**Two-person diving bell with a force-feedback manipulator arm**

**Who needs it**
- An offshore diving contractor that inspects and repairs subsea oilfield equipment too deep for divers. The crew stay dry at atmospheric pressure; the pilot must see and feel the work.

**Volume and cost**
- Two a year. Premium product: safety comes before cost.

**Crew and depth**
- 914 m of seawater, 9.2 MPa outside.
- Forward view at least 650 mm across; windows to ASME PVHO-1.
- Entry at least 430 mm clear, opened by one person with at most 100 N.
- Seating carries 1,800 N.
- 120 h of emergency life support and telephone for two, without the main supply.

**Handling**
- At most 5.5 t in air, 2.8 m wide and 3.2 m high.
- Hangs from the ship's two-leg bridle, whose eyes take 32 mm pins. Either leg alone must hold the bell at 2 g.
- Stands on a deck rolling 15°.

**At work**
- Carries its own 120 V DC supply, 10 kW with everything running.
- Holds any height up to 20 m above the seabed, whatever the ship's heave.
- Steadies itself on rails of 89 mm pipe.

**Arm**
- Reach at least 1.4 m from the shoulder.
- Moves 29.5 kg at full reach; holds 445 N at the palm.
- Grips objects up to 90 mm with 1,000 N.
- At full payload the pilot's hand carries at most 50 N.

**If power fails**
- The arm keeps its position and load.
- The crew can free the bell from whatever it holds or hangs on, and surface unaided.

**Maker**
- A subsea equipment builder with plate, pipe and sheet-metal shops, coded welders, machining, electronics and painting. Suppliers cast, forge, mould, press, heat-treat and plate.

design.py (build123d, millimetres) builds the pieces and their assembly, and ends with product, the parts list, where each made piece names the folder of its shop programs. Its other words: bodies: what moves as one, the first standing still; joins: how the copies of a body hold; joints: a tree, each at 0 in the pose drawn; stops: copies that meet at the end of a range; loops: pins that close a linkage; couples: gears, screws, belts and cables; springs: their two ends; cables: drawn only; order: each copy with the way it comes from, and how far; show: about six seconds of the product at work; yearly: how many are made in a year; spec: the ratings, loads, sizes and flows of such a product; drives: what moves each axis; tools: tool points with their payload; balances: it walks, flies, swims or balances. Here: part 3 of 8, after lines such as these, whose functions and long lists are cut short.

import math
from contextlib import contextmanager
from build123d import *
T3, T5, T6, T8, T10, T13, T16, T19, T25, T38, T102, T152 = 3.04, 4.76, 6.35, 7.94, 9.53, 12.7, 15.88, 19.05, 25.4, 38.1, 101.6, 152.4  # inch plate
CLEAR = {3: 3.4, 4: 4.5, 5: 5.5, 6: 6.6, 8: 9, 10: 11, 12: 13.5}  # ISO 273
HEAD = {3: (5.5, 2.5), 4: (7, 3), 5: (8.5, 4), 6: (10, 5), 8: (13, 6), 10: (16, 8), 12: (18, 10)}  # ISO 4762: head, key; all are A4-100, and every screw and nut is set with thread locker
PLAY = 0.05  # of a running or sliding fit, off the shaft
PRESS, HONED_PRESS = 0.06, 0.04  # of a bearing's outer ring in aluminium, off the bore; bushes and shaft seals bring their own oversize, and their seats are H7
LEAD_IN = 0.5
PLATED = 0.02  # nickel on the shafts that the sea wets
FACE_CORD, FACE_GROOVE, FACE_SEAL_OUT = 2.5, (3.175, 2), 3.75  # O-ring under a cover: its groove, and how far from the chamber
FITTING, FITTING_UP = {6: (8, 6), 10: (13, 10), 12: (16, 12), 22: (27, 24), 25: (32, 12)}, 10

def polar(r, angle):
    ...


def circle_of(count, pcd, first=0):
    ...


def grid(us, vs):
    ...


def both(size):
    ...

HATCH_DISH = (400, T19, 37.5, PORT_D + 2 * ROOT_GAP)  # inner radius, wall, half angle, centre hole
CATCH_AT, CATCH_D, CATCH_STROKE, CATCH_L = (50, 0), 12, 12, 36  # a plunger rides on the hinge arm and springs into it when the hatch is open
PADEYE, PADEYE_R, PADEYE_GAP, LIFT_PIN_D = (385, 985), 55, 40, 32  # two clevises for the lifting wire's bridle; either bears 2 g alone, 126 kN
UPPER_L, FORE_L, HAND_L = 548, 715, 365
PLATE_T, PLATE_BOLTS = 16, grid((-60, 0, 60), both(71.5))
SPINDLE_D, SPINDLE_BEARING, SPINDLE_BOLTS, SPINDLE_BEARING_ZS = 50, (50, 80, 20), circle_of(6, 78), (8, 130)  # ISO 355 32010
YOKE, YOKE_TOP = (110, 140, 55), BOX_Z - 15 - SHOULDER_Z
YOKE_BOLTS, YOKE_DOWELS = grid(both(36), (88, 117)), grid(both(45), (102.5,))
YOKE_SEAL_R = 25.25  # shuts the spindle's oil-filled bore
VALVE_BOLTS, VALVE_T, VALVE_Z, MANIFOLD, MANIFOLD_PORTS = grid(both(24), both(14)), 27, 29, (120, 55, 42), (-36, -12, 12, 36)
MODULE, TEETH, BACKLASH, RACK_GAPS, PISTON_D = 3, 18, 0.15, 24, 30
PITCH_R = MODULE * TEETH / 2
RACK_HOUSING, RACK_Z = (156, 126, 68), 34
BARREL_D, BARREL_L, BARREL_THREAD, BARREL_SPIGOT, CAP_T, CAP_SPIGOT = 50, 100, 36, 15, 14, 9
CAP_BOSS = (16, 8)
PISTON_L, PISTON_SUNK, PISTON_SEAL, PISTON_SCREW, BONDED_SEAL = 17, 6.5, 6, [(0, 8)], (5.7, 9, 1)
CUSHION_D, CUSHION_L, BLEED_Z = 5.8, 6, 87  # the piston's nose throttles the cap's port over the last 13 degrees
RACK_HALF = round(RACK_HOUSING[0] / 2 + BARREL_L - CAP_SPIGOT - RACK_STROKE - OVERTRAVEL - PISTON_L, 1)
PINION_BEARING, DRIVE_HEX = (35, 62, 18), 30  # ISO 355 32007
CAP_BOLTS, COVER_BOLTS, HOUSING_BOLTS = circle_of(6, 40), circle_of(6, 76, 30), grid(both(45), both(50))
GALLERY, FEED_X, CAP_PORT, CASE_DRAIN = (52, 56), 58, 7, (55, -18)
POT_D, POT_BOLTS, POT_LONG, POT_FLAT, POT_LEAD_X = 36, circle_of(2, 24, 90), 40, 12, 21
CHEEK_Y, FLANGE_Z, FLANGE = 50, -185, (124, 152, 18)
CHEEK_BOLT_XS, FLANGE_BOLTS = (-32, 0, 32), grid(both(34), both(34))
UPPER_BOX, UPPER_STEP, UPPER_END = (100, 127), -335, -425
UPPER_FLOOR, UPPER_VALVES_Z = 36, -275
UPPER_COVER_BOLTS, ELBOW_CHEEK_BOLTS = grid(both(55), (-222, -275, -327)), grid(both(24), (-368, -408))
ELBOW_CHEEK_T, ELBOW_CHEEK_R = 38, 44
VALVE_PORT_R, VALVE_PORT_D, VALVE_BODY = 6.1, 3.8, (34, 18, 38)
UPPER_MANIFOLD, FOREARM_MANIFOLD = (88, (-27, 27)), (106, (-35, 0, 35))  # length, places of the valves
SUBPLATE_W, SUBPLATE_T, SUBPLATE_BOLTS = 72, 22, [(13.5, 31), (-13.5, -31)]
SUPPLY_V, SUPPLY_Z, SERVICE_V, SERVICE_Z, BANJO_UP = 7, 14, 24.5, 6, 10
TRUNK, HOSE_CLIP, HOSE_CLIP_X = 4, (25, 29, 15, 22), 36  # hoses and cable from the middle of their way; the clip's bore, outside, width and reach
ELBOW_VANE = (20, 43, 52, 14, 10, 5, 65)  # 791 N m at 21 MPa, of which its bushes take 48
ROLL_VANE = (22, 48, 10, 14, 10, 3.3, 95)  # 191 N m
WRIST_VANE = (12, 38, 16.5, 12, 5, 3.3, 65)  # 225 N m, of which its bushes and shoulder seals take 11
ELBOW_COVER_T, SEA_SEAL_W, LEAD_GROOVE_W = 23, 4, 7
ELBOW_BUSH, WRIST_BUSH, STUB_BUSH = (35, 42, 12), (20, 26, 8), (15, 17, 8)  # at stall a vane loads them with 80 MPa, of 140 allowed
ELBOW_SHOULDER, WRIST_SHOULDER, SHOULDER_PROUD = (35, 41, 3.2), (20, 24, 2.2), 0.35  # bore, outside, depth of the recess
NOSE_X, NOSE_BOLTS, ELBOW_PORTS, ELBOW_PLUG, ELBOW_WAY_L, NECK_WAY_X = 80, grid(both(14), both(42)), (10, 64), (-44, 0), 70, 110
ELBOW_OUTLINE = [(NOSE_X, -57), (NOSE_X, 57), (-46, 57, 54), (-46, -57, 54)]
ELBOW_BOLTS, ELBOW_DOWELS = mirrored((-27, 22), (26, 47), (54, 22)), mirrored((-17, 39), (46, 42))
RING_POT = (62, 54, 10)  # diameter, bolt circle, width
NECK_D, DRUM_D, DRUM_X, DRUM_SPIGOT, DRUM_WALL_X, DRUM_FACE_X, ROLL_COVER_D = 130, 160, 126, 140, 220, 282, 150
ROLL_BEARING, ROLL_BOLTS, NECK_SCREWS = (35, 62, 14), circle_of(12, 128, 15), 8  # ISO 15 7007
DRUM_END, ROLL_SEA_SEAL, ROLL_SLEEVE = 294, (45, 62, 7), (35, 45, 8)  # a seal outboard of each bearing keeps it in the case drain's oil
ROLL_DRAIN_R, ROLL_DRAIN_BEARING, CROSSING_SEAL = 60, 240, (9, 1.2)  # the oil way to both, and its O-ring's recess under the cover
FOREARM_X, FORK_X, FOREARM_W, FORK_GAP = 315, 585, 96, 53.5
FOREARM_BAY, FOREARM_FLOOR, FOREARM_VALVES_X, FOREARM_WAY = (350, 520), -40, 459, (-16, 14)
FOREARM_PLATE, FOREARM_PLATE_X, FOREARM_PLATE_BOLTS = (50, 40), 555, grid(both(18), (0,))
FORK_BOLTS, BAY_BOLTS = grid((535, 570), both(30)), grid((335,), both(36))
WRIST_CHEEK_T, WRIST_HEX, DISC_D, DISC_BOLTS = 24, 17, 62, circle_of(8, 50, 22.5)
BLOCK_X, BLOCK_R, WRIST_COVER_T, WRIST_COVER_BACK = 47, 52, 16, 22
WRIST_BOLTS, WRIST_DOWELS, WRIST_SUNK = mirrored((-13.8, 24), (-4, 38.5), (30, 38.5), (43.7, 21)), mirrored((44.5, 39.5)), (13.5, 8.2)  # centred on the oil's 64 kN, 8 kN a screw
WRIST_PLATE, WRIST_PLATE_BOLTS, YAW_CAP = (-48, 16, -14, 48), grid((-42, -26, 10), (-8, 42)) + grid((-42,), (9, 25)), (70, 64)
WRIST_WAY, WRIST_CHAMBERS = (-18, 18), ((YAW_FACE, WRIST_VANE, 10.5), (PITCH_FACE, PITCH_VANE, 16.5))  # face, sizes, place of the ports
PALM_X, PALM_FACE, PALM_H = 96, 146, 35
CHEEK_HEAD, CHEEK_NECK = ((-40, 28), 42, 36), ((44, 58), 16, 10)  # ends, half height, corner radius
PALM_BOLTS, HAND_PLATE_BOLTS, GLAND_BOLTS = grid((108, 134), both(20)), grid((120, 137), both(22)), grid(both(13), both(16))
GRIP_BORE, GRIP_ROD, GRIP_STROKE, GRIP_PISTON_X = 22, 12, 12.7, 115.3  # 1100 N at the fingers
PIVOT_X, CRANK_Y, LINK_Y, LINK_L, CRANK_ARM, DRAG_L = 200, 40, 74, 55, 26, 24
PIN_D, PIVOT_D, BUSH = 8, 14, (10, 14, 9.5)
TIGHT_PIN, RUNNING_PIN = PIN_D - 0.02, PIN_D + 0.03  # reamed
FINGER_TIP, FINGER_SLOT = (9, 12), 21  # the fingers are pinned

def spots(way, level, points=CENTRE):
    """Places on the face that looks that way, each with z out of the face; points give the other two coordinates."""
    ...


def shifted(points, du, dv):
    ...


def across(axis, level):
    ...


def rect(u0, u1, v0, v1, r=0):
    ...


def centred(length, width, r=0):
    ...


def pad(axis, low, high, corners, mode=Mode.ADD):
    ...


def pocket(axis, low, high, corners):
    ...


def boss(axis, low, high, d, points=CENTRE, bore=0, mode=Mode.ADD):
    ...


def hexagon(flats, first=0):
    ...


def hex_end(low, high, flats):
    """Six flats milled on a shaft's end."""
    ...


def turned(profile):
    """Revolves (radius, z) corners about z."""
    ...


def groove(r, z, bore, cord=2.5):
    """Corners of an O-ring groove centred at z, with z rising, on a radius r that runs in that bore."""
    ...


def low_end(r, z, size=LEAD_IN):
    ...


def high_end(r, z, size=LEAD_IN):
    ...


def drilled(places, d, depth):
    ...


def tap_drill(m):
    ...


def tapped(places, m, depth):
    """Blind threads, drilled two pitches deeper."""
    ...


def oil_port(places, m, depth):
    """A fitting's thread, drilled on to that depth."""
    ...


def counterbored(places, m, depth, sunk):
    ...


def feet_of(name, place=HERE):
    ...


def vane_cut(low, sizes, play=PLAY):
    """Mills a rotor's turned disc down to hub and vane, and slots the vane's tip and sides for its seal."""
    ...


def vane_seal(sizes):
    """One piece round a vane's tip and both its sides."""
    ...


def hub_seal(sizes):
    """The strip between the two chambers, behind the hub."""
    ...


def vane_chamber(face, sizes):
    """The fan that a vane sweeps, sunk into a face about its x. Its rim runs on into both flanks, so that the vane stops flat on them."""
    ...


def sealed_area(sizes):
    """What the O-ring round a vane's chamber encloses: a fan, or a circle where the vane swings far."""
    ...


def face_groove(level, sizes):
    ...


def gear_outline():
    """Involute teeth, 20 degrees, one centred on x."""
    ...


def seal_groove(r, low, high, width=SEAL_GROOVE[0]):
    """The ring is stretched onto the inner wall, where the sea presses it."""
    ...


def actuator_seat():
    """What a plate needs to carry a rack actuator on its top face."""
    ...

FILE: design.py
def make_yoke():
    length, width, height = YOKE
    with BuildPart() as yoke:
        pad("z", YOKE_TOP - height, YOKE_TOP, centred(length, width))
        counterbored(spots("-z", YOKE_TOP - height, SPINDLE_BOLTS), 10, height, 18)
        seal_groove(YOKE_SEAL_R, YOKE_TOP - FACE_GROOVE[1], YOKE_TOP, FACE_GROOVE[0])
        for way, level in (("+y", width / 2), ("-y", -width / 2)):
            tapped(spots(way, level, YOKE_BOLTS), 10, 18)
            drilled(spots(way, level, YOKE_DOWELS), TIGHT_PIN, 16)
            drilled(spots(way, level, YOKE_DOWELS), PIN_D - 0.2, 19)
        tapped(spots("+x", length / 2, shifted(VALVE_BOLTS, 0, YOKE_TOP - height / 2)), 5, 12)
    return yoke.part


def make_yoke_cheek():
    with BuildPart() as cheek:
        pad("z", 0, PLATE_T, [(-60, -63, 8), (60, -63, 8), (60, 63), (YOKE[0] / 2, 75), (YOKE[0] / 2, YOKE_TOP), (-YOKE[0] / 2, YOKE_TOP), (-YOKE[0] / 2, 75), (-60, 63)])
        actuator_seat()
        drilled(spots("+z", PLATE_T, YOKE_BOLTS), CLEAR[10], PLATE_T)
        drilled(spots("+z", PLATE_T, YOKE_DOWELS), RUNNING_PIN, PLATE_T)
    return cheek.part


MANIFOLD_MOUTHS = spots("-y", -MANIFOLD[1] / 2, grid(MANIFOLD_PORTS, (24,)))


def make_shoulder_manifold():
    length, height, depth = MANIFOLD
    with BuildPart() as manifold:
        pad("z", 0, depth, centred(length, height, 3))
        drilled(spots("+z", depth, VALVE_BOLTS), CLEAR[5], depth)
        for way, side in (("+x", 1), ("-x", -1)):  # each service port meets its transducer
            tapped(spots(way, side * length / 2, [(0, 24)]), 12, 13)
            drilled(spots(way, side * length / 2, [(0, 24)]), 4, 24)
        drilled(spots("+z", depth, grid(MANIFOLD_PORTS, (0,))), 5, 18)
        oil_port(MANIFOLD_MOUTHS, 10, height / 2 + 4)
    return manifold.part


# ================================================================ twin-rack actuator
GALLERY_ENDS = [place for way, s in (("+x", 1), ("-x", -1)) for place in spots(way, s * RACK_HOUSING[0] / 2, grid(both(GALLERY[0]), (GALLERY[1],)))]
RACK_PORTS = spots("+z", RACK_HOUSING[2], [(FEED_X, GALLERY[0]), (-FEED_X, -GALLERY[0]), CASE_DRAIN])
CAP_MOUTH, BLEED_MOUTH = spots("+y", BARREL_D / 2 - 1, [(0, CAP_PORT)]), spots("+y", BARREL_D / 2, [(0, BLEED_Z)])


def make_rack_housing():
    """Full of oil at the case drain's pressure, which is the sea's; its plate, cover or sensor cap, barrels and their screws are bedded in flange sealant."""
    length, width, height = RACK_HOUSING
    bores = grid(both(PITCH_R), (RACK_Z,))
    with BuildPart() as housing:
        pad("z", 0, height, centred(length, width, 5))
        drilled(spots("+z", height), PINION_BEARING[1] - PRESS, height)
        drilled(spots("+x", length / 2, bores), PISTON_D, length)
        oil_port(GALLERY_ENDS, 10, length / 2 + 1)
        oil_port(RACK_PORTS[:2], 6, height - GALLERY[1])
        oil_port(RACK_PORTS[2:], 6, height - RACK_Z)
        for way, side in (("+", 1), ("-", -1)):
            tapped(spots(way + "x", side * length / 2, bores), BARREL_THREAD, BARREL_SPIGOT + 3)
        tapped(spots("+z", height, COVER_BOLTS), 5, 10)
        tapped(spots("-z", 0, HOUSING_BOLTS), 10, 17)
        tapped(spots("+y", width / 2, shifted(VALVE_BOLTS, 0, VALVE_Z)), 5, 10)
    return housing.part


BARREL = [(PISTON_D / 2 + 0.25, 3 - BARREL_SPIGOT), (PISTON_D / 2 + 1, -BARREL_SPIGOT), *low_end(BARREL_THREAD / 2, -BARREL_SPIGOT, 1.1), (BARREL_THREAD / 2, -3.15), (16.9, -3.15), (16.9, 0), *low_end(BARREL_D / 2, 0),
          *high_end(BARREL_D / 2, BARREL_L), (PISTON_D / 2 + LEAD_IN, BARREL_L), (PISTON_D / 2, BARREL_L - 1.5), (PISTON_D / 2, 6), (PISTON_D / 2 + 0.25, 5)]
PISTON_R = (PISTON_D - PLAY) / 2
BARREL_CAP = [(0, CAP_PORT + 3), (CUSHION_D / 2, CAP_PORT + 3), (CUSHION_D / 2, -CAP_SPIGOT),
              *low_end(PISTON_R, -CAP_SPIGOT), *groove(PISTON_R, -5, PISTON_D), (PISTON_R, 0), *low_end(BARREL_D / 2, 0), *high_end(BARREL_D / 2, CAP_T),
              (CAP_BOSS[0] / 2, CAP_T), *high_end(CAP_BOSS[0] / 2, CAP_T + CAP_BOSS[1], 2), (0, CAP_T + CAP_BOSS[1])]
RACK = [(0, -RACK_HALF), *low_end(PISTON_R, -RACK_HALF, 1), *high_end(PISTON_R, RACK_HALF, 1), (0, RACK_HALF)]
PISTON = [(0, 0), *low_end(PISTON_R, 0), *groove(PISTON_R, PISTON_SEAL, PISTON_D), *high_end(PISTON_R, PISTON_L, 1),
          (CUSHION_D / 2 - PLAY, PISTON_L), *high_end(CUSHION_D / 2 - PLAY, PISTON_L + CUSHION_L), (0, PISTON_L + CUSHION_L)]
JOURNAL_R = PINION_BEARING[0] / 2 + 0.01  # m5; each pair of bearings holds its own rings on their shoulders
TEETH_Z, PINION_HEX, PINION_SEAL = (20, 48), (-PLATE_T - 1 - T19, -PLATE_T - 1), -9
PINION = [(0, PINION_HEX[0]), *low_end(17.1, PINION_HEX[0], 2), (17.1, PINION_HEX[1]), (JOURNAL_R, PINION_HEX[1] + 1), *groove(JOURNAL_R, PINION_SEAL, 35), (JOURNAL_R, 18), (22, 18), (22, TEETH_Z[0]),
          (PITCH_R + MODULE, TEETH_Z[0]), (PITCH_R + MODULE, TEETH_Z[1]), (22, TEETH_Z[1]), (22, 50), (JOURNAL_R, 50), *high_end(JOURNAL_R, 68), (0, 68)]
BEARING_COVER = [(0, 2), (25, 2), (25, 0), *low_end(44, 0), *high_end(44, 8, 1), (0, 8)]
POT_CAP = [(0, POT_LONG + 1), (25, POT_LONG + 1), (25, 0), *low_end(44, 0), *high_end(44, 8, 1), (33, 8), *high_end(33, POT_LONG + 7, 2), (0, POT_LONG + 7)]


def make_barrel():
    with BuildPart() as barrel:
        turned(BARREL)
        tapped(spots("+z", BARREL_L, CAP_BOLTS), 5, 13)
        drilled(BLEED_MOUTH, 6, 8)
        drilled(BLEED_MOUTH, tap_drill(6), BARREL_D / 2)
    return barrel.part


def make_barrel_cap():
    with BuildPart() as cap:
        turned(BARREL_CAP)
        drilled(spots("+z", CAP_T, CAP_BOLTS), CLEAR[5], CAP_T)
        drilled(spots("+y", BARREL_D / 2, [(0, CAP_PORT)]), 10, 1)
        oil_port(CAP_MOUTH, 6, BARREL_D / 2 - 1)
    return cap.part


TOOTH_STEP, FLANK = math.pi * MODULE, math.tan(math.radians(20))
TOOTH_GAP = [(y, s * (TOOTH_STEP / 4 - y * FLANK)) for y, s in ((-MODULE, -1), (1.25 * MODULE, -1), (1.25 * MODULE, 1), (-MODULE, 1))]
RACK_TEETH = [(-PISTON_D, -RACK_HALF), (-MODULE, -RACK_HALF), *[p for k in range(RACK_GAPS) for p in shifted(TOOTH_GAP, 0, (k - (RACK_GAPS - 1) / 2) * TOOTH_STEP)],
              (-MODULE, RACK_HALF), (-PISTON_D, RACK_HALF)]


def make_rack():
    with BuildPart() as rack:
        turned(RACK)
        pocket("x", -PISTON_D, PISTON_D, RACK_TEETH)
        tapped(spots("+z", RACK_HALF, PISTON_SCREW) + spots("-z", -RACK_HALF, PISTON_SCREW), 5, 11)
    return rack.part


def make_piston():
    with BuildPart() as piston:
        turned(PISTON)
        counterbored(spots("+z", PISTON_L, PISTON_SCREW), 5, PISTON_L, PISTON_SUNK)
    return piston.part


def make_pinion():
    with BuildPart() as pinion:
        turned(PINION)
        with BuildSketch(across("z", TEETH_Z[0])):
            Circle(PITCH_R + 2 * MODULE)
            add(gear_outline(), mode=Mode.SUBTRACT)
        extrude(amount=TEETH_Z[1] - TEETH_Z[0], mode=Mode.SUBTRACT)
        hex_end(*PINION_HEX, DRIVE_HEX)
        drilled(spots("+z", RACK_HOUSING[2]), 6.1, 9)
    return pinion.part


def make_bearing_cover():  # it is faced to suit, for the shims that set the bearings
    with BuildPart() as cover:
        turned(BEARING_COVER)
        drilled(spots("+z", 8, COVER_BOLTS), CLEAR[5], 8)
    return cover.part


def make_sensor_cap():
    with BuildPart() as cap:
        turned(POT_CAP)
        drilled(spots("+z", 8, COVER_BOLTS), CLEAR[5], 8)
        drilled(spots("+z", POT_LONG + 7, POT_BOLTS), CLEAR[3], 6)
        drilled(spots("+z", POT_LONG + 7), 6, 6)
    return cap.part


# ================================================================ upper arm and elbow
def make_shoulder_cheek():
    with BuildPart() as cheek:
        pad("z", 0, T19, [(-45, FLANGE_Z), (45, FLANGE_Z), (45, 45, 45), (-45, 45, 45)])
        pocket("z", 0, T19, hexagon(DRIVE_HEX))
        tapped(spots("-y", FLANGE_Z, grid(CHEEK_BOLT_XS, (T19 / 2,))), 10, 21)
    return cheek.part


CHEEK_BOLTS = grid(CHEEK_BOLT_XS, both(CHEEK_Y + T19 / 2 - PLAY))
FLANGE_PLUGS = [spots(way, s * FLANGE[1] / 2, [(-16, -FLANGE[2] / 2)])[0] for way, s in (("+y", 1), ("-y", -1))]  # in the threads for a handling sling
UPPER_PLUGS = spots("+x", 40, grid(both(18), (UPPER_END + 22,)))


def make_arm_flange():
    with BuildPart() as flange:
        pad("z", -FLANGE[2], 0, centred(*FLANGE[:2], 6))
        counterbored(spots("-z", -FLANGE[2], CHEEK_BOLTS), 10, FLANGE[2], 10.5)
        drilled(spots("+z", 0, FLANGE_BOLTS), CLEAR[10], FLANGE[2])
        drilled(spots("+z", 0), 25, FLANGE[2])
        tapped(FLANGE_PLUGS, 8, 10)
    return flange.part


UPPER_SEAT = Plane((UPPER_FLOOR, 0, UPPER_VALVES_Z), (0, -1, 0), (-1, 0, 0)).location
FOREARM_SEAT = Pos(FOREARM_VALVES_X, 0, FOREARM_FLOOR) * Rot(0, 0, 180)
BANJOS = spots("+z", SUBPLATE_T, [(TRUNK, SUPPLY_V), (-TRUNK, -SUPPLY_V)])


def service_ports(sizes):
    return [u + side for u in sizes[1] for side in both(VALVE_PORT_R)]


def manifold_mouths(sizes):
    """The ends of the two galleries, those of the cross drillings, and the service ports on top."""
    ends = [place for way, s in (("+x", 1), ("-x", -1)) for place in spots(way, s * sizes[0] / 2, grid(both(SUPPLY_V), (SUPPLY_Z,)))]
    return ends, spots("+y", SUBPLATE_W / 2, grid(service_ports(sizes), (SERVICE_Z,))), spots("+z", SUBPLATE_T, grid(service_ports(sizes), (SERVICE_V,)))


def valve_manifold(sizes):
    """Pressure and return run along it under every valve; each service port passes below them to its fitting."""
    ends, sides, tops = manifold_mouths(sizes)
    pad("z", 0, SUBPLATE_T, centred(sizes[0], SUBPLATE_W, 3))
    drilled(ends + sides, 6, 8)
    drilled(ends, tap_drill(6), sizes[0])
    drilled(sides, tap_drill(6), SUBPLATE_W / 2 + 2)
    oil_port(tops, 6, SUBPLATE_T - SERVICE_Z)
    drilled(spots("+z", SUBPLATE_T, grid(sizes[1], both(VALVE_PORT_R))), VALVE_PORT_D, SUBPLATE_T - SUPPLY_Z)
    drilled(spots("+z", SUBPLATE_T, grid(service_ports(sizes), (0,))), VALVE_PORT_D, SUBPLATE_T - SERVICE_Z)
    tapped([foot for u in sizes[1] for foot in feet_of("Servo valve", Pos(u, 0, SUBPLATE_T))], 4, 9)
    drilled(spots("+z", SUBPLATE_T, SUBPLATE_BOLTS), CLEAR[5], SUBPLATE_T)


def make_upper_manifold():
    with BuildPart() as manifold:
        valve_manifold(UPPER_MANIFOLD)
        oil_port(BANJOS, 6, 10)
    return manifold.part


def make_forearm_manifold():
    with BuildPart() as manifold:
        valve_manifold(FOREARM_MANIFOLD)
    return manifold.part


def make_upper_arm():
    top, back = FLANGE_Z - FLANGE[2], -UPPER_BOX[0] / 2
    with BuildPart() as arm:
        pad("z", UPPER_STEP, top, centred(*UPPER_BOX))
        pad("z", UPPER_END, UPPER_STEP, centred(80, 2 * CHEEK_Y))
        pocket("x", back, UPPER_FLOOR, rect(-47, 47, -320, -231, 10))  # valve bay
        drilled(spots("+z", top), 25, top - UPPER_END)
        tapped(spots("+z", top, FLANGE_BOLTS), 10, 20)
        tapped(spots("-x", back, UPPER_COVER_BOLTS), 5, 11)
        for way, side in (("+y", 1), ("-y", -1)):
            tapped(spots(way, side * CHEEK_Y, ELBOW_CHEEK_BOLTS), 10, 21)
        tapped([UPPER_SEAT * Pos(*p) for p in SUBPLATE_BOLTS], 5, 9)
        tapped(UPPER_PLUGS, 6, 11)
    return arm.part

def make_upper_arm_cover():
    with BuildPart() as cover:
        pad("z", 0, T3, rect(-62, 62, UPPER_STEP + 1, -214, 5))
        drilled(spots("+z", T3, UPPER_COVER_BOLTS), CLEAR[5], T3)
    return cover.part


def make_elbow_cheek():
    r, t, top = ELBOW_CHEEK_R, ELBOW_CHEEK_T, UPPER_L + UPPER_STEP - 1
    with BuildPart() as cheek:
        pad("z", 0, t, [(-r, -r, r), (r, -r, r), (r, top), (-r, top)])
        pocket("x", -r, r, [(top, 14), (top, t), (top - 18, t)])
        pocket("z", t - 3, t, rect(-r, r, -r, 46))
        drilled(spots("-z", 0), RING_POT[0] + 4, 12)
        pocket("z", 0, t, hexagon(DRIVE_HEX, 30))
        counterbored(spots("+z", t, shifted(ELBOW_CHEEK_BOLTS, 0, UPPER_L)), 10, t, 11)
    return cheek.part


ELBOW_MOUTHS = spots("+y", ELBOW_OUTLINE[1][1], grid(ELBOW_PORTS, (0,)))
CLIP_SEAT = spots("+y", ELBOW_OUTLINE[1][1], [(HOSE_CLIP_X, 0)])
DOWEL_SUNK = 11


def dowel_holes(places):
    drilled(places, TIGHT_PIN, DOWEL_SUNK + 1)
    drilled(places, PIN_D - 0.2, DOWEL_SUNK + 4)


def make_elbow_housing():
    half = ELBOW_VANE[2] / 2
    with BuildPart() as housing:
        pad("z", -half, half, ELBOW_OUTLINE)
        vane_chamber(across("z", half), ELBOW_VANE)
        for way, side in (("+z", 1), ("-z", -1)):
            tapped(spots(way, side * half, ELBOW_BOLTS), 8, 15)
            dowel_holes(spots(way, side * half, ELBOW_DOWELS))
        tapped(CLIP_SEAT, 5, 10)
        tapped(spots("+x", NOSE_X, [(v, u) for u, v in NOSE_BOLTS]), 10, 19)
        oil_port(ELBOW_MOUTHS[:1], 6, 22)  # oil to one side of the vane
        oil_port(ELBOW_MOUTHS[1:], 12, 101)  # and round to the other
        drilled(spots("+x", NOSE_X, [ELBOW_PLUG]), tap_drill(8), ELBOW_WAY_L)
        with Locations(*spots("-x", NOSE_X - ELBOW_WAY_L, [ELBOW_PLUG])):  # the drill's point breaks into the chamber's corner
            Cone(tap_drill(8) / 2, 0, 1.24, align=(Align.CENTER, Align.CENTER, Align.MIN), mode=Mode.SUBTRACT)
        drilled(spots("+x", NOSE_X, [ELBOW_PLUG]), 8, 10.5)
    return housing.part


def lead_groove(low, high, *xs):
    """A potentiometer's lead is potted in it, below the running face."""
    pocket("z", low, high, rect(*sorted(xs), *both(LEAD_GROOVE_W / 2), 3.3))


ELBOW_DRAIN = spots("+x", NOSE_X, [(0, 12)])


def make_elbow_cover():
    with BuildPart() as cover:
        pad("z", 0, ELBOW_COVER_T, ELBOW_OUTLINE)
        drilled(spots("+z", ELBOW_COVER_T), ELBOW_BUSH[0] + 0.1, ELBOW_COVER_T)
        drilled(spots("+z", ELBOW_COVER_T), ELBOW_BUSH[1], ELBOW_BUSH[2] + SEA_SEAL_W)
        drilled(spots("+z", ELBOW_COVER_T, ELBOW_DOWELS), RUNNING_PIN, ELBOW_COVER_T)
        lead_groove(ELBOW_COVER_T - 4, ELBOW_COVER_T, ELBOW_BUSH[1] / 2 + 3, NOSE_X + 10)
        counterbored(spots("+z", ELBOW_COVER_T, ELBOW_BOLTS), 8, ELBOW_COVER_T, 10.5)
        tapped(spots("+z", ELBOW_COVER_T, circle_of(2, RING_POT[1], 90)), 3, 8)
        drilled(spots("-z", 0), *ELBOW_SHOULDER[1:])
        oil_port(ELBOW_DRAIN, 10, NOSE_X - ELBOW_BUSH[0] / 2)
        face_groove(0, ELBOW_VANE)
    return cover.part


def vane_disc(sizes, low):
    """Corners of the disc that a vane is milled from, with z rising."""
    return [(sizes[1] - PLAY, low + PLAY), (sizes[1] - PLAY, low + sizes[2] - PLAY)]


ELBOW_JOURNAL, ELBOW_HEX = (ELBOW_BUSH[0] - PLAY) / 2 - PLATED, (CHEEK_Y + 12, CHEEK_Y + ELBOW_CHEEK_T - 3)
ELBOW_HALF = [vane_disc(ELBOW_VANE, -26)[1], (ELBOW_JOURNAL, 26 - PLAY), (ELBOW_JOURNAL, ELBOW_HEX[0] - 1), (17.1, ELBOW_HEX[0]),
              *high_end(17.1, ELBOW_HEX[1], 2), (0, ELBOW_HEX[1])]
ELBOW_ROTOR = [(r, -z) for r, z in ELBOW_HALF[::-1]] + ELBOW_HALF


def make_elbow_vane_seal():
    return vane_seal(ELBOW_VANE)


def make_elbow_hub_seal():
    return hub_seal(ELBOW_VANE)


def make_elbow_rotor():
    with BuildPart() as rotor:
        turned(ELBOW_ROTOR)
        vane_cut(-ELBOW_VANE[2] / 2, ELBOW_VANE)
        hex_end(*ELBOW_HEX, DRIVE_HEX)
        hex_end(-ELBOW_HEX[1], -ELBOW_HEX[0], DRIVE_HEX)
    return rotor.part


# ================================================================ roll drive and forearm
ROLL_NECK = [(0, NOSE_X), *low_end(NECK_D / 2, NOSE_X, 3), (NECK_D / 2, DRUM_X), *low_end((DRUM_SPIGOT - PLAY) / 2, DRUM_X), *high_end((DRUM_SPIGOT - PLAY) / 2, DRUM_X + 22, 1),
             (56, DRUM_X + 22), (56, NOSE_X + 14), (0, NOSE_X + 14)]
ROLL_BEARING_X = DRUM_WALL_X + RING_POT[2] + ROLL_SLEEVE[2] + ROLL_BEARING[2]
ROLL_SEAT_R, POT_SEAT_R, ROLL_SPIGOT_R, ROLL_SEALS = (ROLL_BEARING[1] - HONED_PRESS) / 2, RING_POT[0] / 2 + 0.1, (ROLL_COVER_D - 0.07) / 2, (DRUM_FACE_X - 20, DRUM_FACE_X + 4.5)
HOUSING_GROOVE = [(2 * ROLL_VANE[0] - r, z) for r, z in groove(ROLL_VANE[0], ROLL_SEALS[0], 2 * ROLL_VANE[0])[::-1]]  # on the rotor, the chamber's edge would cut its ring
ROLL_HOUSING = [(DRUM_SPIGOT / 2, DRUM_X), *low_end(DRUM_D / 2, DRUM_X, 4), *high_end(DRUM_D / 2, DRUM_END, 2), (ROLL_COVER_D / 2, DRUM_END), (ROLL_COVER_D / 2, DRUM_FACE_X),
                (ROLL_VANE[0], DRUM_FACE_X), *HOUSING_GROOVE, (ROLL_VANE[0], ROLL_BEARING_X + 1), (27, ROLL_BEARING_X + 1), (27, ROLL_BEARING_X), (ROLL_SEAT_R, ROLL_BEARING_X),
                (ROLL_SEAT_R, DRUM_WALL_X + RING_POT[2]), (POT_SEAT_R, DRUM_WALL_X + RING_POT[2] - LEAD_IN), (POT_SEAT_R, DRUM_WALL_X + LEAD_IN),
                (POT_SEAT_R + LEAD_IN, DRUM_WALL_X), (68, DRUM_WALL_X), (68, DRUM_X + 22), (DRUM_SPIGOT / 2, DRUM_X + 22)]
FRONT_BEARING_X = FOREARM_X - 1 - ROLL_SLEEVE[2] - ROLL_BEARING[2]
ROLL_COVER = [(ROLL_VANE[0], DRUM_FACE_X), *low_end(ROLL_SPIGOT_R, DRUM_FACE_X, 1), *high_end(ROLL_SPIGOT_R, FOREARM_X - 1, 2), (ROLL_SEAT_R + LEAD_IN, FOREARM_X - 1),
              (ROLL_SEAT_R, FOREARM_X - 1 - LEAD_IN), (ROLL_SEAT_R, FRONT_BEARING_X), (27, FRONT_BEARING_X), (27, FRONT_BEARING_X - 1), (ROLL_VANE[0], FRONT_BEARING_X - 1)]
ROLL_HUB, ROLL_VANE_X = ROLL_VANE[0] - PLAY / 2, DRUM_FACE_X - ROLL_VANE[2]
ROLL_ENDS = (DRUM_WALL_X - 11, FOREARM_BAY[0] + 11)
# A shim behind the front bearing centres the vane; the rear bearing stands clear of its shoulder, and the nut sets the pair
ROLL_ROTOR = [(8.5, ROLL_ENDS[0]), *low_end(17.5, ROLL_ENDS[0], 1.2), (17.5, DRUM_WALL_X - 1), (16.3, DRUM_WALL_X - 1), (16.3, DRUM_WALL_X + 2.15), (JOURNAL_R, DRUM_WALL_X + 2.15),
              (JOURNAL_R, ROLL_BEARING_X + 0.5), *low_end(ROLL_HUB, ROLL_BEARING_X + 0.5),
              (ROLL_HUB, ROLL_VANE_X + PLAY), *vane_disc(ROLL_VANE, ROLL_VANE_X), (ROLL_HUB, DRUM_FACE_X - PLAY), *groove(ROLL_HUB, ROLL_SEALS[1], 44),
              *high_end(ROLL_HUB, FRONT_BEARING_X - 1), (JOURNAL_R, FRONT_BEARING_X - 1), (JOURNAL_R, FOREARM_X - 1), (17.1, FOREARM_X), *high_end(17.1, 346.5, 2), (11.3, 346.5), (11.3, 349.65),
              (12.5, 349.65), *high_end(12.5, ROLL_ENDS[1], 1.2), (8.5, ROLL_ENDS[1])]
ROLL_PORTS = [polar(44.5, a) for a in both(103)]
ROLL_DRAIN, ROLL_OIL_XS = [polar(ROLL_DRAIN_R, ROLL_DRAIN_BEARING)], (ROLL_BEARING_X - ROLL_BEARING[2] - 0.5, FRONT_BEARING_X + ROLL_BEARING[2] + 0.5)
REAR_OIL_WAY, FRONT_OIL_WAY = ([Rot(0, 0, ROLL_DRAIN_BEARING) * spots("+x", d / 2, [(0, x)])[0]] for d, x in zip((DRUM_D, ROLL_COVER_D), ROLL_OIL_XS))


def neck_screws(d, x=DRUM_X + 12):
    return [Rot(0, 0, 360 * (k + 0.5) / NECK_SCREWS) * spots("+x", d / 2, [(0, x)])[0] for k in range(NECK_SCREWS)]


DRUM_PLUGS, ELBOW_LEAD_Y = neck_screws(DRUM_D, DRUM_END - 19), ELBOW_VANE[2] / 2 + ELBOW_COVER_T - 2


def plugged_way(places, outside_d):
    """From the outside in to a bearing's seat."""
    drilled(places, 6, 10)
    drilled(places, tap_drill(6), outside_d / 2 - ROLL_SEAT_R + 1)


def make_roll_neck():
    with BuildPart() as neck:
        turned(ROLL_NECK)
        drilled(spots("-z", NOSE_X, NOSE_BOLTS), CLEAR[10], 14)
        drilled(spots("-z", NOSE_X, grid(both(ELBOW_LEAD_Y - 8), (0,))), 25, 14)  # for the elbow's drains and lead
        drilled(neck_screws(DRUM_SPIGOT), 6, 16)
        drilled(spots("+y", NECK_D / 2, [(0, NECK_WAY_X)]), 25, 12)
    return neck.part


def make_roll_housing():
    with BuildPart() as housing:
        turned(ROLL_HOUSING)
        vane_chamber(across("z", DRUM_FACE_X), ROLL_VANE)
        tapped(spots("+z", DRUM_FACE_X, ROLL_BOLTS), 8, 19)
        oil_port(spots("-z", DRUM_WALL_X, ROLL_PORTS), 6, ROLL_VANE_X - DRUM_WALL_X)
        counterbored(neck_screws(DRUM_D), 6, 11, 5)
        tapped(DRUM_PLUGS, 6, 8)
        oil_port(spots("-z", DRUM_WALL_X, ROLL_DRAIN), 6, 30)
        drilled(spots("+z", DRUM_FACE_X, ROLL_DRAIN), 4, DRUM_FACE_X - DRUM_WALL_X - 30)
        plugged_way(REAR_OIL_WAY, DRUM_D)
    return housing.part


def make_roll_cover():
    with BuildPart() as cover:
        turned(ROLL_COVER)
        counterbored(spots("+z", FOREARM_X - 1, ROLL_BOLTS), 8, FOREARM_X - 1 - DRUM_FACE_X, 8.5)
        drilled(spots("-z", DRUM_FACE_X, ROLL_DRAIN), *CROSSING_SEAL)
        drilled(spots("-z", DRUM_FACE_X, ROLL_DRAIN), 4, ROLL_OIL_XS[1] - DRUM_FACE_X)
        plugged_way(FRONT_OIL_WAY, ROLL_COVER_D)
        face_groove(DRUM_FACE_X, ROLL_VANE)
    return cover.part


def make_roll_vane_seal():
    return vane_seal(ROLL_VANE)


def make_roll_hub_seal():
    return hub_seal(ROLL_VANE)


def make_roll_rotor():
    with BuildPart() as rotor:
        turned(ROLL_ROTOR)
        vane_cut(ROLL_VANE_X, ROLL_VANE, PLAY / 2)
        hex_end(FOREARM_X, FOREARM_BAY[0], DRIVE_HEX)
    return rotor.part


def make_forearm():
    with BuildPart() as arm:
        pad("x", FOREARM_X, FORK_X, centred(FOREARM_W, 2 * FORK_GAP))
        pocket("z", FOREARM_FLOOR, FORK_GAP, rect(*FOREARM_BAY, -40, 40, 10))  # valve bay
        pocket("x", FOREARM_X, FOREARM_BAY[0], hexagon(DRIVE_HEX))
        drilled(spots("+x", FORK_X, [FOREARM_WAY]), 36, FORK_X - FOREARM_BAY[1] + 10)
        for way, side in (("+z", 1), ("-z", -1)):
            tapped(spots(way, side * FORK_GAP, FORK_BOLTS), 8, 18)
        tapped(spots("+z", FORK_GAP, BAY_BOLTS), 6, 13)
        tapped([FOREARM_SEAT * Pos(*p) for p in SUBPLATE_BOLTS], 5, 9)
    return arm.part


def fork_outline(start):
    w = FOREARM_W / 2
    return [(start - FORE_L, -w), (FORK_X - FORE_L, -w), (38, -36, 30), (38, 36, 30), (FORK_X - FORE_L, w), (start - FORE_L, w)]


def sensor_seat(lead_to):
    """In a cheek: bush below, potentiometer above, and a hole and groove for its lead."""
    x = math.copysign(POT_LEAD_X, lead_to)
    drilled(spots("+z", WRIST_CHEEK_T), WRIST_BUSH[1], WRIST_CHEEK_T)
    drilled(spots("+z", WRIST_CHEEK_T), POT_D + 2, POT_FLAT + 2)
    drilled(spots("+z", WRIST_CHEEK_T, [(x, 0)]), 6, WRIST_CHEEK_T)
    lead_groove(0, 8, 0.8 * x, lead_to)
    tapped(spots("+z", WRIST_CHEEK_T, DISC_BOLTS), 4, 9)


def make_top_cheek():
    start, t = FOREARM_X - FORE_L, WRIST_CHEEK_T
    with BuildPart() as cheek:
        pad("z", 0, t, fork_outline(FOREARM_X))
        pocket("y", -FOREARM_W, FOREARM_W, [(start, 7), (FOREARM_BAY[1] - FORE_L, t), (start, t)])
        sensor_seat(FOREARM_BAY[1] - 30 - FORE_L)
        tapped(spots("+z", t, shifted(FOREARM_PLATE_BOLTS, FOREARM_PLATE_X - FORE_L, 0)), 4, 9)
        counterbored(spots("+z", t, shifted(FORK_BOLTS, -FORE_L, 0)), 8, t, 9)
        counterbored(spots("+z", t, shifted(BAY_BOLTS, -FORE_L, 0)), 6, t, t - 5)
    return cheek.part


def make_forearm_plate():
    with BuildPart() as plate:
        pad("z", 0, T3, centred(*FOREARM_PLATE, 3))
        drilled(spots("+z", T3, FOREARM_PLATE_BOLTS), CLEAR[4], T3)
    return plate.part


def make_bottom_cheek():
    with BuildPart() as cheek:
        pad("z", 0, 30, fork_outline(480))
        pocket("z", 10, 30, rect(-FORE_L, 552 - FORE_L, -FOREARM_W, FOREARM_W))
        pocket("z", 0, 30, hexagon(WRIST_HEX, 30))
        counterbored(spots("+z", 30, shifted(FORK_BOLTS, -FORE_L, 0)), 8, 30, 20)
    return cheek.part


# ================================================================ wrist
WRIST_DRAIN, STUB_FLOOR = spots("-x", -BLOCK_X), WRIST_VANE[2] + WRIST_SHOULDER[2] + STUB_BUSH[2]
WRIST_MOUTHS = [face.location * spots(way, s * BLOCK_X, [(x, -WRIST_VANE[2] / 2)])[0] for face, _, x in WRIST_CHAMBERS for way, s in (("+y", 1), ("-y", -1))]


def make_wrist_block():
    seat = BLOCK_R - WRIST_COVER_T
    with BuildPart() as block:
        pad("x", -BLOCK_X, BLOCK_X, [(-BLOCK_R, -seat), (WRIST_COVER_BACK, -seat), (WRIST_COVER_BACK, -BLOCK_R), (BLOCK_R, -BLOCK_R), (BLOCK_R, -WRIST_COVER_BACK),
                                     (seat, -WRIST_COVER_BACK), (seat, BLOCK_R), (-BLOCK_R, BLOCK_R, 12)])
        for face, sizes, _ in WRIST_CHAMBERS:
            vane_chamber(face, sizes)
            drilled([face.location], WRIST_SHOULDER[1], WRIST_VANE[2] + WRIST_SHOULDER[2])
            drilled([face.location], STUB_BUSH[1], STUB_FLOOR)
            drilled([face.location], 5, seat)
            dowel_holes([face.location * Pos(*p) for p in WRIST_DOWELS])
            tapped([face.location * Pos(*p) for p in WRIST_BOLTS], 8, 14.5)
        oil_port(WRIST_MOUTHS, 6, 18)
        oil_port(WRIST_DRAIN, 10, BLOCK_X + 4)
        drilled(spots("+z", BLOCK_R) + spots("-y", -BLOCK_R), WRIST_BUSH[0], 18)
        tapped(spots("+x", BLOCK_X, WRIST_PLATE_BOLTS), 4, 9)
        drilled(spots("+x", BLOCK_X, [WRIST_WAY]), 24, 2 * BLOCK_X)
    return block.part


def make_wrist_cover():
    with BuildPart() as cover:
        pad("z", 0, WRIST_COVER_T, rect(PLAY - WRIST_COVER_BACK, BLOCK_R, -BLOCK_X, BLOCK_X, 3))
        drilled(spots("+z", WRIST_COVER_T), WRIST_BUSH[0] + 0.1, WRIST_COVER_T)
        drilled(spots("+z", WRIST_COVER_T), WRIST_BUSH[1], WRIST_BUSH[2] + SEA_SEAL_W)
        drilled(spots("+z", WRIST_COVER_T, WRIST_DOWELS), RUNNING_PIN, WRIST_COVER_T)
        drilled(spots("+z", WRIST_COVER_T, WRIST_BOLTS), 8.4, WRIST_COVER_T)  # ISO 273 fine
        drilled(spots("+z", WRIST_COVER_T, WRIST_BOLTS), *WRIST_SUNK)
        drilled(spots("-z", 0), *WRIST_SHOULDER[1:])
        face_groove(0, WRIST_VANE)
    return cover.part


WRIST_JOURNAL, WRIST_STUB, WEEP_UP = (WRIST_BUSH[0] - PLAY) / 2 - PLATED, (STUB_BUSH[0] - PLAY) / 2 - PLATED, 5
STUB_END, STUB_STEP = 0.3 - STUB_FLOOR, 0.1 + STUB_BUSH[2] - STUB_FLOOR
WRIST_HEX_Z = (WRIST_COVER_T + FORK_GAP - BLOCK_R, WRIST_COVER_T + FORK_GAP - BLOCK_R + WRIST_CHEEK_T)
WRIST_ROTOR = [(0, STUB_END), *low_end(WRIST_STUB, STUB_END), (WRIST_STUB, STUB_STEP), *low_end(WRIST_JOURNAL, STUB_STEP, 0.3), (WRIST_JOURNAL, PLAY - WRIST_VANE[2]),
               *vane_disc(WRIST_VANE, -WRIST_VANE[2]), (WRIST_JOURNAL, -PLAY),
               (WRIST_JOURNAL, WRIST_HEX_Z[0] - 1), (9.7, WRIST_HEX_Z[0]), *high_end(9.7, WRIST_HEX_Z[1], 1), (0, WRIST_HEX_Z[1])]
TRUNNION_R, TRUNNION_OUT = (WRIST_BUSH[0] - PLAY) / 2, FORK_GAP - BLOCK_R + WRIST_CHEEK_T - POT_FLAT - 1
TRUNNION = [(0, -16), *low_end(10.02, -16), (10.02, -1), (TRUNNION_R, 0), *high_end(TRUNNION_R, TRUNNION_OUT), (0, TRUNNION_OUT)]


def make_wrist_vane_seal():
    return vane_seal(WRIST_VANE)


def make_wrist_hub_seal():
    return hub_seal(WRIST_VANE)


def make_wrist_rotor():
    with BuildPart() as rotor:
        turned(WRIST_ROTOR)
        vane_cut(-WRIST_VANE[2], WRIST_VANE)
        hex_end(*WRIST_HEX_Z, WRIST_HEX)
        drilled(spots("-z", STUB_END), 4, WEEP_UP + 2 - STUB_END)  # drains the cover's bush into the block
        drilled(spots("-x", -WRIST_BUSH[0] / 2, [(0, WEEP_UP)]), 2, WRIST_BUSH[0] / 2)
    return rotor.part


def make_trunnion():
    with BuildPart() as trunnion:
        turned(TRUNNION)
        drilled(spots("+z", TRUNNION_OUT), 6.1, 9)
    return trunnion.part


def sensor_cover(t):
    drilled(spots("+z", t, DISC_BOLTS), CLEAR[4], t)
    drilled(spots("+z", t, POT_BOLTS), CLEAR[3], t)


def make_sensor_disc():
    with BuildPart() as disc:
        boss("z", 0, T3, DISC_D)
        sensor_cover(T3)
    return disc.part


def make_yaw_sensor_disc():
    with BuildPart() as cap:
        pad("z", 0, T10, centred(*YAW_CAP, 14))
        sensor_cover(T10)
    return cap.part


def make_wrist_plate():
    with BuildPart() as plate:
        pad("z", 0, T3, rect(*WRIST_PLATE, 6))
        drilled(spots("+z", T3, [WRIST_WAY]), 24, T3)
        drilled(spots("+z", T3, WRIST_PLATE_BOLTS), CLEAR[4], T3)
    return plate.part


# ================================================================ hand
def hand_cheek():
    """A round head, and a neck that the fork's cheeks pass when the wrist is both yawed and pitched."""
    side = [(x, height, r) for ends, height, r in (CHEEK_HEAD, CHEEK_NECK, ((PALM_X, PALM_FACE + 28), PALM_H, 0)) for x in ends]
    pad("z", 0, WRIST_CHEEK_T, [(x, -height, r) for x, height, r in side] + side[::-1])
    counterbored(spots("+z", WRIST_CHEEK_T, PALM_BOLTS), 8, WRIST_CHEEK_T, 9)


def make_sensing_cheek():
    with BuildPart() as cheek:
        hand_cheek()
        sensor_seat(PALM_X - 8)
    return cheek.part


def make_driven_cheek():
    with BuildPart() as cheek:
        hand_cheek()
        pocket("z", 0, WRIST_CHEEK_T, hexagon(WRIST_HEX, 30))
    return cheek.part


GLAND_SPIGOT, GRIP_PISTON_L, GRIP_R = 8, 10, (GRIP_BORE - PLAY) / 2
ROD_PORT_X, CROSSHEAD_BACK = PALM_FACE - GLAND_SPIGOT - 1.5, PIVOT_X - DRAG_L - 10
PALM_MOUTHS = spots("-x", PALM_X, [(0, 0), (18, 0)])  # side by side, where the fork's nose doesn't reach
ROD_WAY = spots("+y", FORK_GAP, [(ROD_PORT_X, 0)])


def make_palm():
    with BuildPart() as palm:
        pad("x", PALM_X, PALM_FACE, centred(2 * FORK_GAP, 2 * PALM_H))
        drilled(spots("+x", PALM_FACE), GRIP_BORE, PALM_FACE - GRIP_PISTON_X + GRIP_STROKE)
        tapped(spots("+x", PALM_FACE, GLAND_BOLTS), 5, 9)
        for way, side in (("+", 1), ("-", -1)):
            tapped(spots(way + "y", side * FORK_GAP, PALM_BOLTS), 8, 18)
            tapped(spots(way + "z", side * PALM_H, HAND_PLATE_BOLTS), 6, 13)
        drilled(PALM_MOUTHS[:1], 6, 8)  # oil behind the piston
        oil_port(PALM_MOUTHS[1:], 6, ROD_PORT_X - PALM_X + 3.5)  # and to the rod side
        drilled(ROD_WAY, tap_drill(6), FORK_GAP - GRIP_BORE / 2 + 2)
        drilled(ROD_WAY, 6, 10.5)
    return palm.part


GLAND = [(GRIP_ROD / 2, -GLAND_SPIGOT), *low_end(GRIP_R, -GLAND_SPIGOT), *groove(GRIP_R, -3.5, GRIP_BORE), (GRIP_R, 0), *low_end(26, 0), *high_end(26, 5), (GRIP_ROD / 2, 5),
         (GRIP_ROD / 2, 3), (GRIP_ROD / 2 + 1.2, 3), (GRIP_ROD / 2 + 1.2, 1), (GRIP_ROD / 2, 1)]
ROD_END, ROD_R, GRIP_PISTON_R = CROSSHEAD_BACK - GRIP_PISTON_X, (GRIP_ROD - PLAY) / 2 - PLATED, GRIP_R - PLATED
GRIP_PISTON = [(0, 0), *low_end(GRIP_PISTON_R, 0), *groove(GRIP_PISTON_R, 4, GRIP_BORE), *high_end(GRIP_PISTON_R, GRIP_PISTON_L, 1), (ROD_R, GRIP_PISTON_L), *high_end(ROD_R, ROD_END),
               (3.1, ROD_END), (3.1, ROD_END + 2.5), (4, ROD_END + 2.5), *high_end(4, ROD_END + 14, 1), (0, ROD_END + 14)]


def make_gland():
    with BuildPart() as gland:
        turned(GLAND)
        drilled(spots("+z", 5, GLAND_BOLTS), CLEAR[5], 5)
    return gland.part


def make_grip_piston():
    with BuildPart() as piston:
        turned(GRIP_PISTON)
    return piston.part


DRAG_Y = CRANK_Y - CRANK_ARM


def make_crosshead():
    with BuildPart() as head:
        pad("z", 0, T13, rect(-10, 8, -DRAG_Y - 8, DRAG_Y + 8, 8))
        drilled(spots("+z", T13, grid((0,), both(DRAG_Y))), RUNNING_PIN, T13)
        drilled(spots("-x", -10, [(0, T13 / 2)]), 8, 18)
    return head.part


def make_drag_link():
    with BuildPart() as link:
        pad("z", 0, T5, rect(-9, DRAG_L + 9, -9, 9, 9))
        drilled(spots("+z", T5, [(0, 0), (DRAG_L, 0)]), TIGHT_PIN, T5)
    return link.part


def make_bell_crank():
    with BuildPart() as crank:
        pad("z", 0, T13, [(-7.5, -CRANK_ARM - 8, 7), (7.5, -CRANK_ARM - 8, 7), (9, -11, 10), (LINK_L + 10, -10, 9), (LINK_L + 10, 10, 9), (-15, 13, 14)])
        drilled(spots("+z", T13), PIVOT_D, T13)
        drilled(spots("+z", T13, [(LINK_L, 0), (0, -CRANK_ARM)]), RUNNING_PIN, T13)
    return crank.part


PIVOT_HALF = [*high_end(PIVOT_D / 2 + 0.02, PALM_H - 0.1), ((BUSH[0] - PLAY) / 2, PALM_H - 0.1), *high_end((BUSH[0] - PLAY) / 2, PALM_H + T10), (0, PALM_H + T10)]
PIVOT = [(r, -z) for r, z in PIVOT_HALF[::-1]] + PIVOT_HALF


def make_link_pivot():
    with BuildPart() as pivot:
        turned(PIVOT)
    return pivot.part


def make_outer_link():
    with BuildPart() as link:
        pad("z", -24, 24, rect(-11, LINK_L + 11, -11, 11, 11))
        pad("z", 1 - PALM_H, PALM_H - 1, [(-11, -11, 11), (22, -11), (22, 11), (-11, 11, 11)])
        pocket("y", -11, 11, rect(LINK_L - 25, LINK_L + 20, -10, 10, 5))
        drilled(spots("+z", PALM_H), PIVOT_D, 2 * PALM_H)
        drilled(spots("+z", 24, [(LINK_L, 0)]), TIGHT_PIN, 48)
    return link.part


def make_finger():
    face, tip, eye = LINK_L / 2 - CRANK_Y, HAND_L - PIVOT_X - LINK_L, LINK_Y - CRANK_Y
    with BuildPart() as finger:
        pad("z", -25, 25, [(-12, face, 3), (tip, face, 1), (tip, face + FINGER_TIP[0], 4), (50, 32), (22, 32, 4), (12, 17, 10), (-12, 8, 3)])
        pad("z", -9.8, 9.8, [(-12, 0), (48, 0), (48, 32), (36, 32, 15), (5, eye + 11, 10), (-12, eye + 11, 10)])
        for s in (1, -1):
            pocket("y", face, 32, [(50, s * 25), (tip, s * FINGER_TIP[1] / 2), (tip, s * 25)])
        pocket("y", face, FINGER_SLOT, rect(-30, 15, -6.5, 6.5, 5))
        drilled(spots("+z", 25), TIGHT_PIN, 50)
        drilled(spots("+z", 10, [(0, eye)]), RUNNING_PIN, 20)
    return finger.part


PIVOTS = grid((PIVOT_X,), (*both(CRANK_Y), *both(LINK_Y)))


def make_hand_plate():
    with BuildPart() as plate:
        pad("z", 0, T10, [(110, -40, 6), (132, -88, 6), (215, -88, 14), (215, 88, 14), (132, 88, 6), (110, 40, 6)])
        drilled(spots("+z", T10, PIVOTS), BUSH[1], T10)
        drilled(spots("+z", T10, HAND_PLATE_BOLTS), CLEAR[6], T10)
    return plate.part


# ================================================================ standard parts and bought units
def make_cap_screw(m, length):
    with BuildPart() as screw:
        turned([(0, -length), *low_end(m / 2, -length, m / 10), (m / 2, 0), (HEAD[m][0] / 2, 0), (HEAD[m][0] / 2, m), (0, m)])
        pocket("z", m / 2, m, hexagon(HEAD[m][1]))
    return screw.part


def make_plug(m):
    """Set in thread sealant."""
    with BuildPart() as plug:
        boss("z", -m, 0, m)
        pocket("z", -m / 2, 0, hexagon(m / 2))
    return plug.part


def make_fitting(m, d):
    """With a seal under its hexagon. A hose or tube ends in a stud fitting, and passes through a penetrator."""
    flats, stud = FITTING[m]
    with BuildPart() as fitting:
        boss("z", -stud, 0, m, bore=d + 0.2 if m > 20 else m / 2)
        pad("z", 0, FITTING_UP, hexagon(flats))
        drilled(spots("+z", FITTING_UP), d + 0.2, FITTING_UP)
        if (m, d) == (25, 6):
            drilled(spots("-z", -stud), 12, 12)  # for its stop valve inside the hull
    return fitting.part


def make_screwed_unit(m, flats, length):
    with BuildPart() as unit:
        boss("z", -min(m, 12), 0, m)
        pad("z", 0, length, hexagon(flats))
    return unit.part


def make_equalising_valve():
    with BuildPart() as valve:
        turned([(0, -55), *low_end(9, -55, 2), (9, -35), (5, -35), (5, -HATCH_DISH[1]), (11, -HATCH_DISH[1]), (11, 10), (5, 10), (5, 16), (15, 16), *high_end(15, 28, 2), (0, 28)])
        pad("z", 0, FITTING_UP, hexagon(FITTING[22][0]))
    return valve.part


def make_relief_valve():
    with BuildPart() as valve:
        turned([(0, -HATCH_DISH[1]), (11, -HATCH_DISH[1]), (11, 10), (15, 10), *high_end(15, 34, 2), (0, 34)])
        pad("z", 0, FITTING_UP, hexagon(FITTING[22][0]))
        drilled(spots("-z", -HATCH_DISH[1]), 15, HATCH_DISH[1] + FITTING_UP)
        drilled(spots("+x", 15, [(0, 22)]), 12, 30)
    return valve.part


def make_hatch_catch():
    with BuildPart() as body:
        boss("z", -T19, CATCH_L, 20)
        pad("z", 0, FITTING_UP, hexagon(27))
        drilled(spots("+z", CATCH_L), CATCH_D + PLAY, CATCH_L + T19)
        drilled(spots("+z", CATCH_STROKE + 5), 16 + PLAY, CATCH_STROKE + 5)
    return body.part


def make_hatch_catch_pin():
    knob = CATCH_L + CATCH_STROKE + 1
    with BuildPart() as pin:
        turned([(0, -T19 - 0.45), *low_end(CATCH_D / 2, -T19 - 0.45, 1), (CATCH_D / 2, knob), *low_end(16, knob + 12, 4), *high_end(16, knob + 24, 3), (0, knob + 24)])
        boss("z", CATCH_STROKE, CATCH_STROKE + 5, 16)
    return pin.part


def make_hull_valve():
    with BuildPart() as valve:
        boss("z", -10, 0, 12)
        boss("z", 0, 72, 16)
        pad("z", 72, 112, centred(24, 24, 3))
        boss("x", 0, 30, 10, [(0, 92)])
        pad("x", 30, 36, rect(-8, 8, 82, 150, 6))
        drilled(spots("+z", 112), 6.2, 122)
    return valve.part


def make_lifting_pin():
    reach = PADEYE_GAP + 2 * T16 + 6
    with BuildPart() as pin:
        foot_plate("Lifting pin")
        turned([(0, -reach), *low_end(LIFT_PIN_D / 2, -reach, 3), (LIFT_PIN_D / 2, 0), (30, 0), *high_end(30, 120, 4), (0, 120)])
    return pin.part


def make_cover_seal(sizes):
    line = sealed_area(sizes).outer_wire()
    with BuildPart() as ring:
        with BuildSketch(Plane(line @ 0, (0, 0, 1), line % 0)):
            Circle(FACE_CORD / 2)
        sweep(path=line)
    return ring.part


def make_dowel(length):
    with BuildPart() as pin:
        turned([(0, 0), *low_end(PIN_D / 2, 0, 0.8), *high_end(PIN_D / 2, length, 0.8), (0, length)])
    return pin.part


def make_o_ring(bore, cord):
    with BuildPart() as ring:
        Torus((bore + cord) / 2, cord / 2)
    return ring.part


def make_ring(bore, d, width):
    with BuildPart() as ring:
        boss("z", 0, width, d, bore=bore)
    return ring.part


def make_shoulder_seal(bore, d, depth):
    return make_ring(bore, d, depth + SHOULDER_PROUD)


def make_drained_bush(bore, d, width):
    with BuildPart() as bush:
        boss("z", 0, width, d, bore=bore)
        drilled(spots("+x", d / 2, [(0, width / 2)]), 3, d / 2)
    return bush.part


def raceway(bore, d, width, play=0):
    """The cone that the rollers run on, wide at the top."""
    return [(round(bore + share * (d - bore)) / 2 - play, z) for share, z in ((0.25, 0), (0.75, width))]


def make_inner_ring(bore, d, width):
    with BuildPart() as ring:
        turned([(bore / 2, width), (bore / 2, 0), *raceway(bore, d, width, PLAY / 2)])
    return ring.part


def make_outer_ring(bore, d, width):
    with BuildPart() as ring:
        turned([(d / 2, width), (d / 2, 0), *raceway(bore, d, width)])
    return ring.part


def make_lock_nut(m, d, width):
    with BuildPart() as nut:
        boss("z", 0, width, d, bore=m)
        with PolarLocations(d / 2, 4):
            Box(4, 5, 3 * width, mode=Mode.SUBTRACT)
    return nut.part


def make_pot(length):
    with BuildPart() as case:
        boss("z", 0, length, POT_D)
        drilled(spots("-z", 0), 6 + PLAY, 8)
        drilled(spots("+z", length, POT_BOLTS), 3, 8)
    return case.part


def make_pot_spindle():
    with BuildPart() as spindle:
        boss("z", -8, 8, 6)
    return spindle.part


def make_ring_pot():
    with BuildPart() as case:
        boss("z", 0, RING_POT[2] - 1, RING_POT[0], bore=46 + PLAY)
        drilled(spots("-z", 0, circle_of(2, RING_POT[1], 90)), CLEAR[3], RING_POT[2])
    return case.part


def make_shoulder_valve(t=VALVE_T):
    with BuildPart() as valve:
        pad("z", 0, t, centred(96, 52, 4))
        drilled(spots("+z", t, VALVE_BOLTS), CLEAR[5], t)
    return valve.part
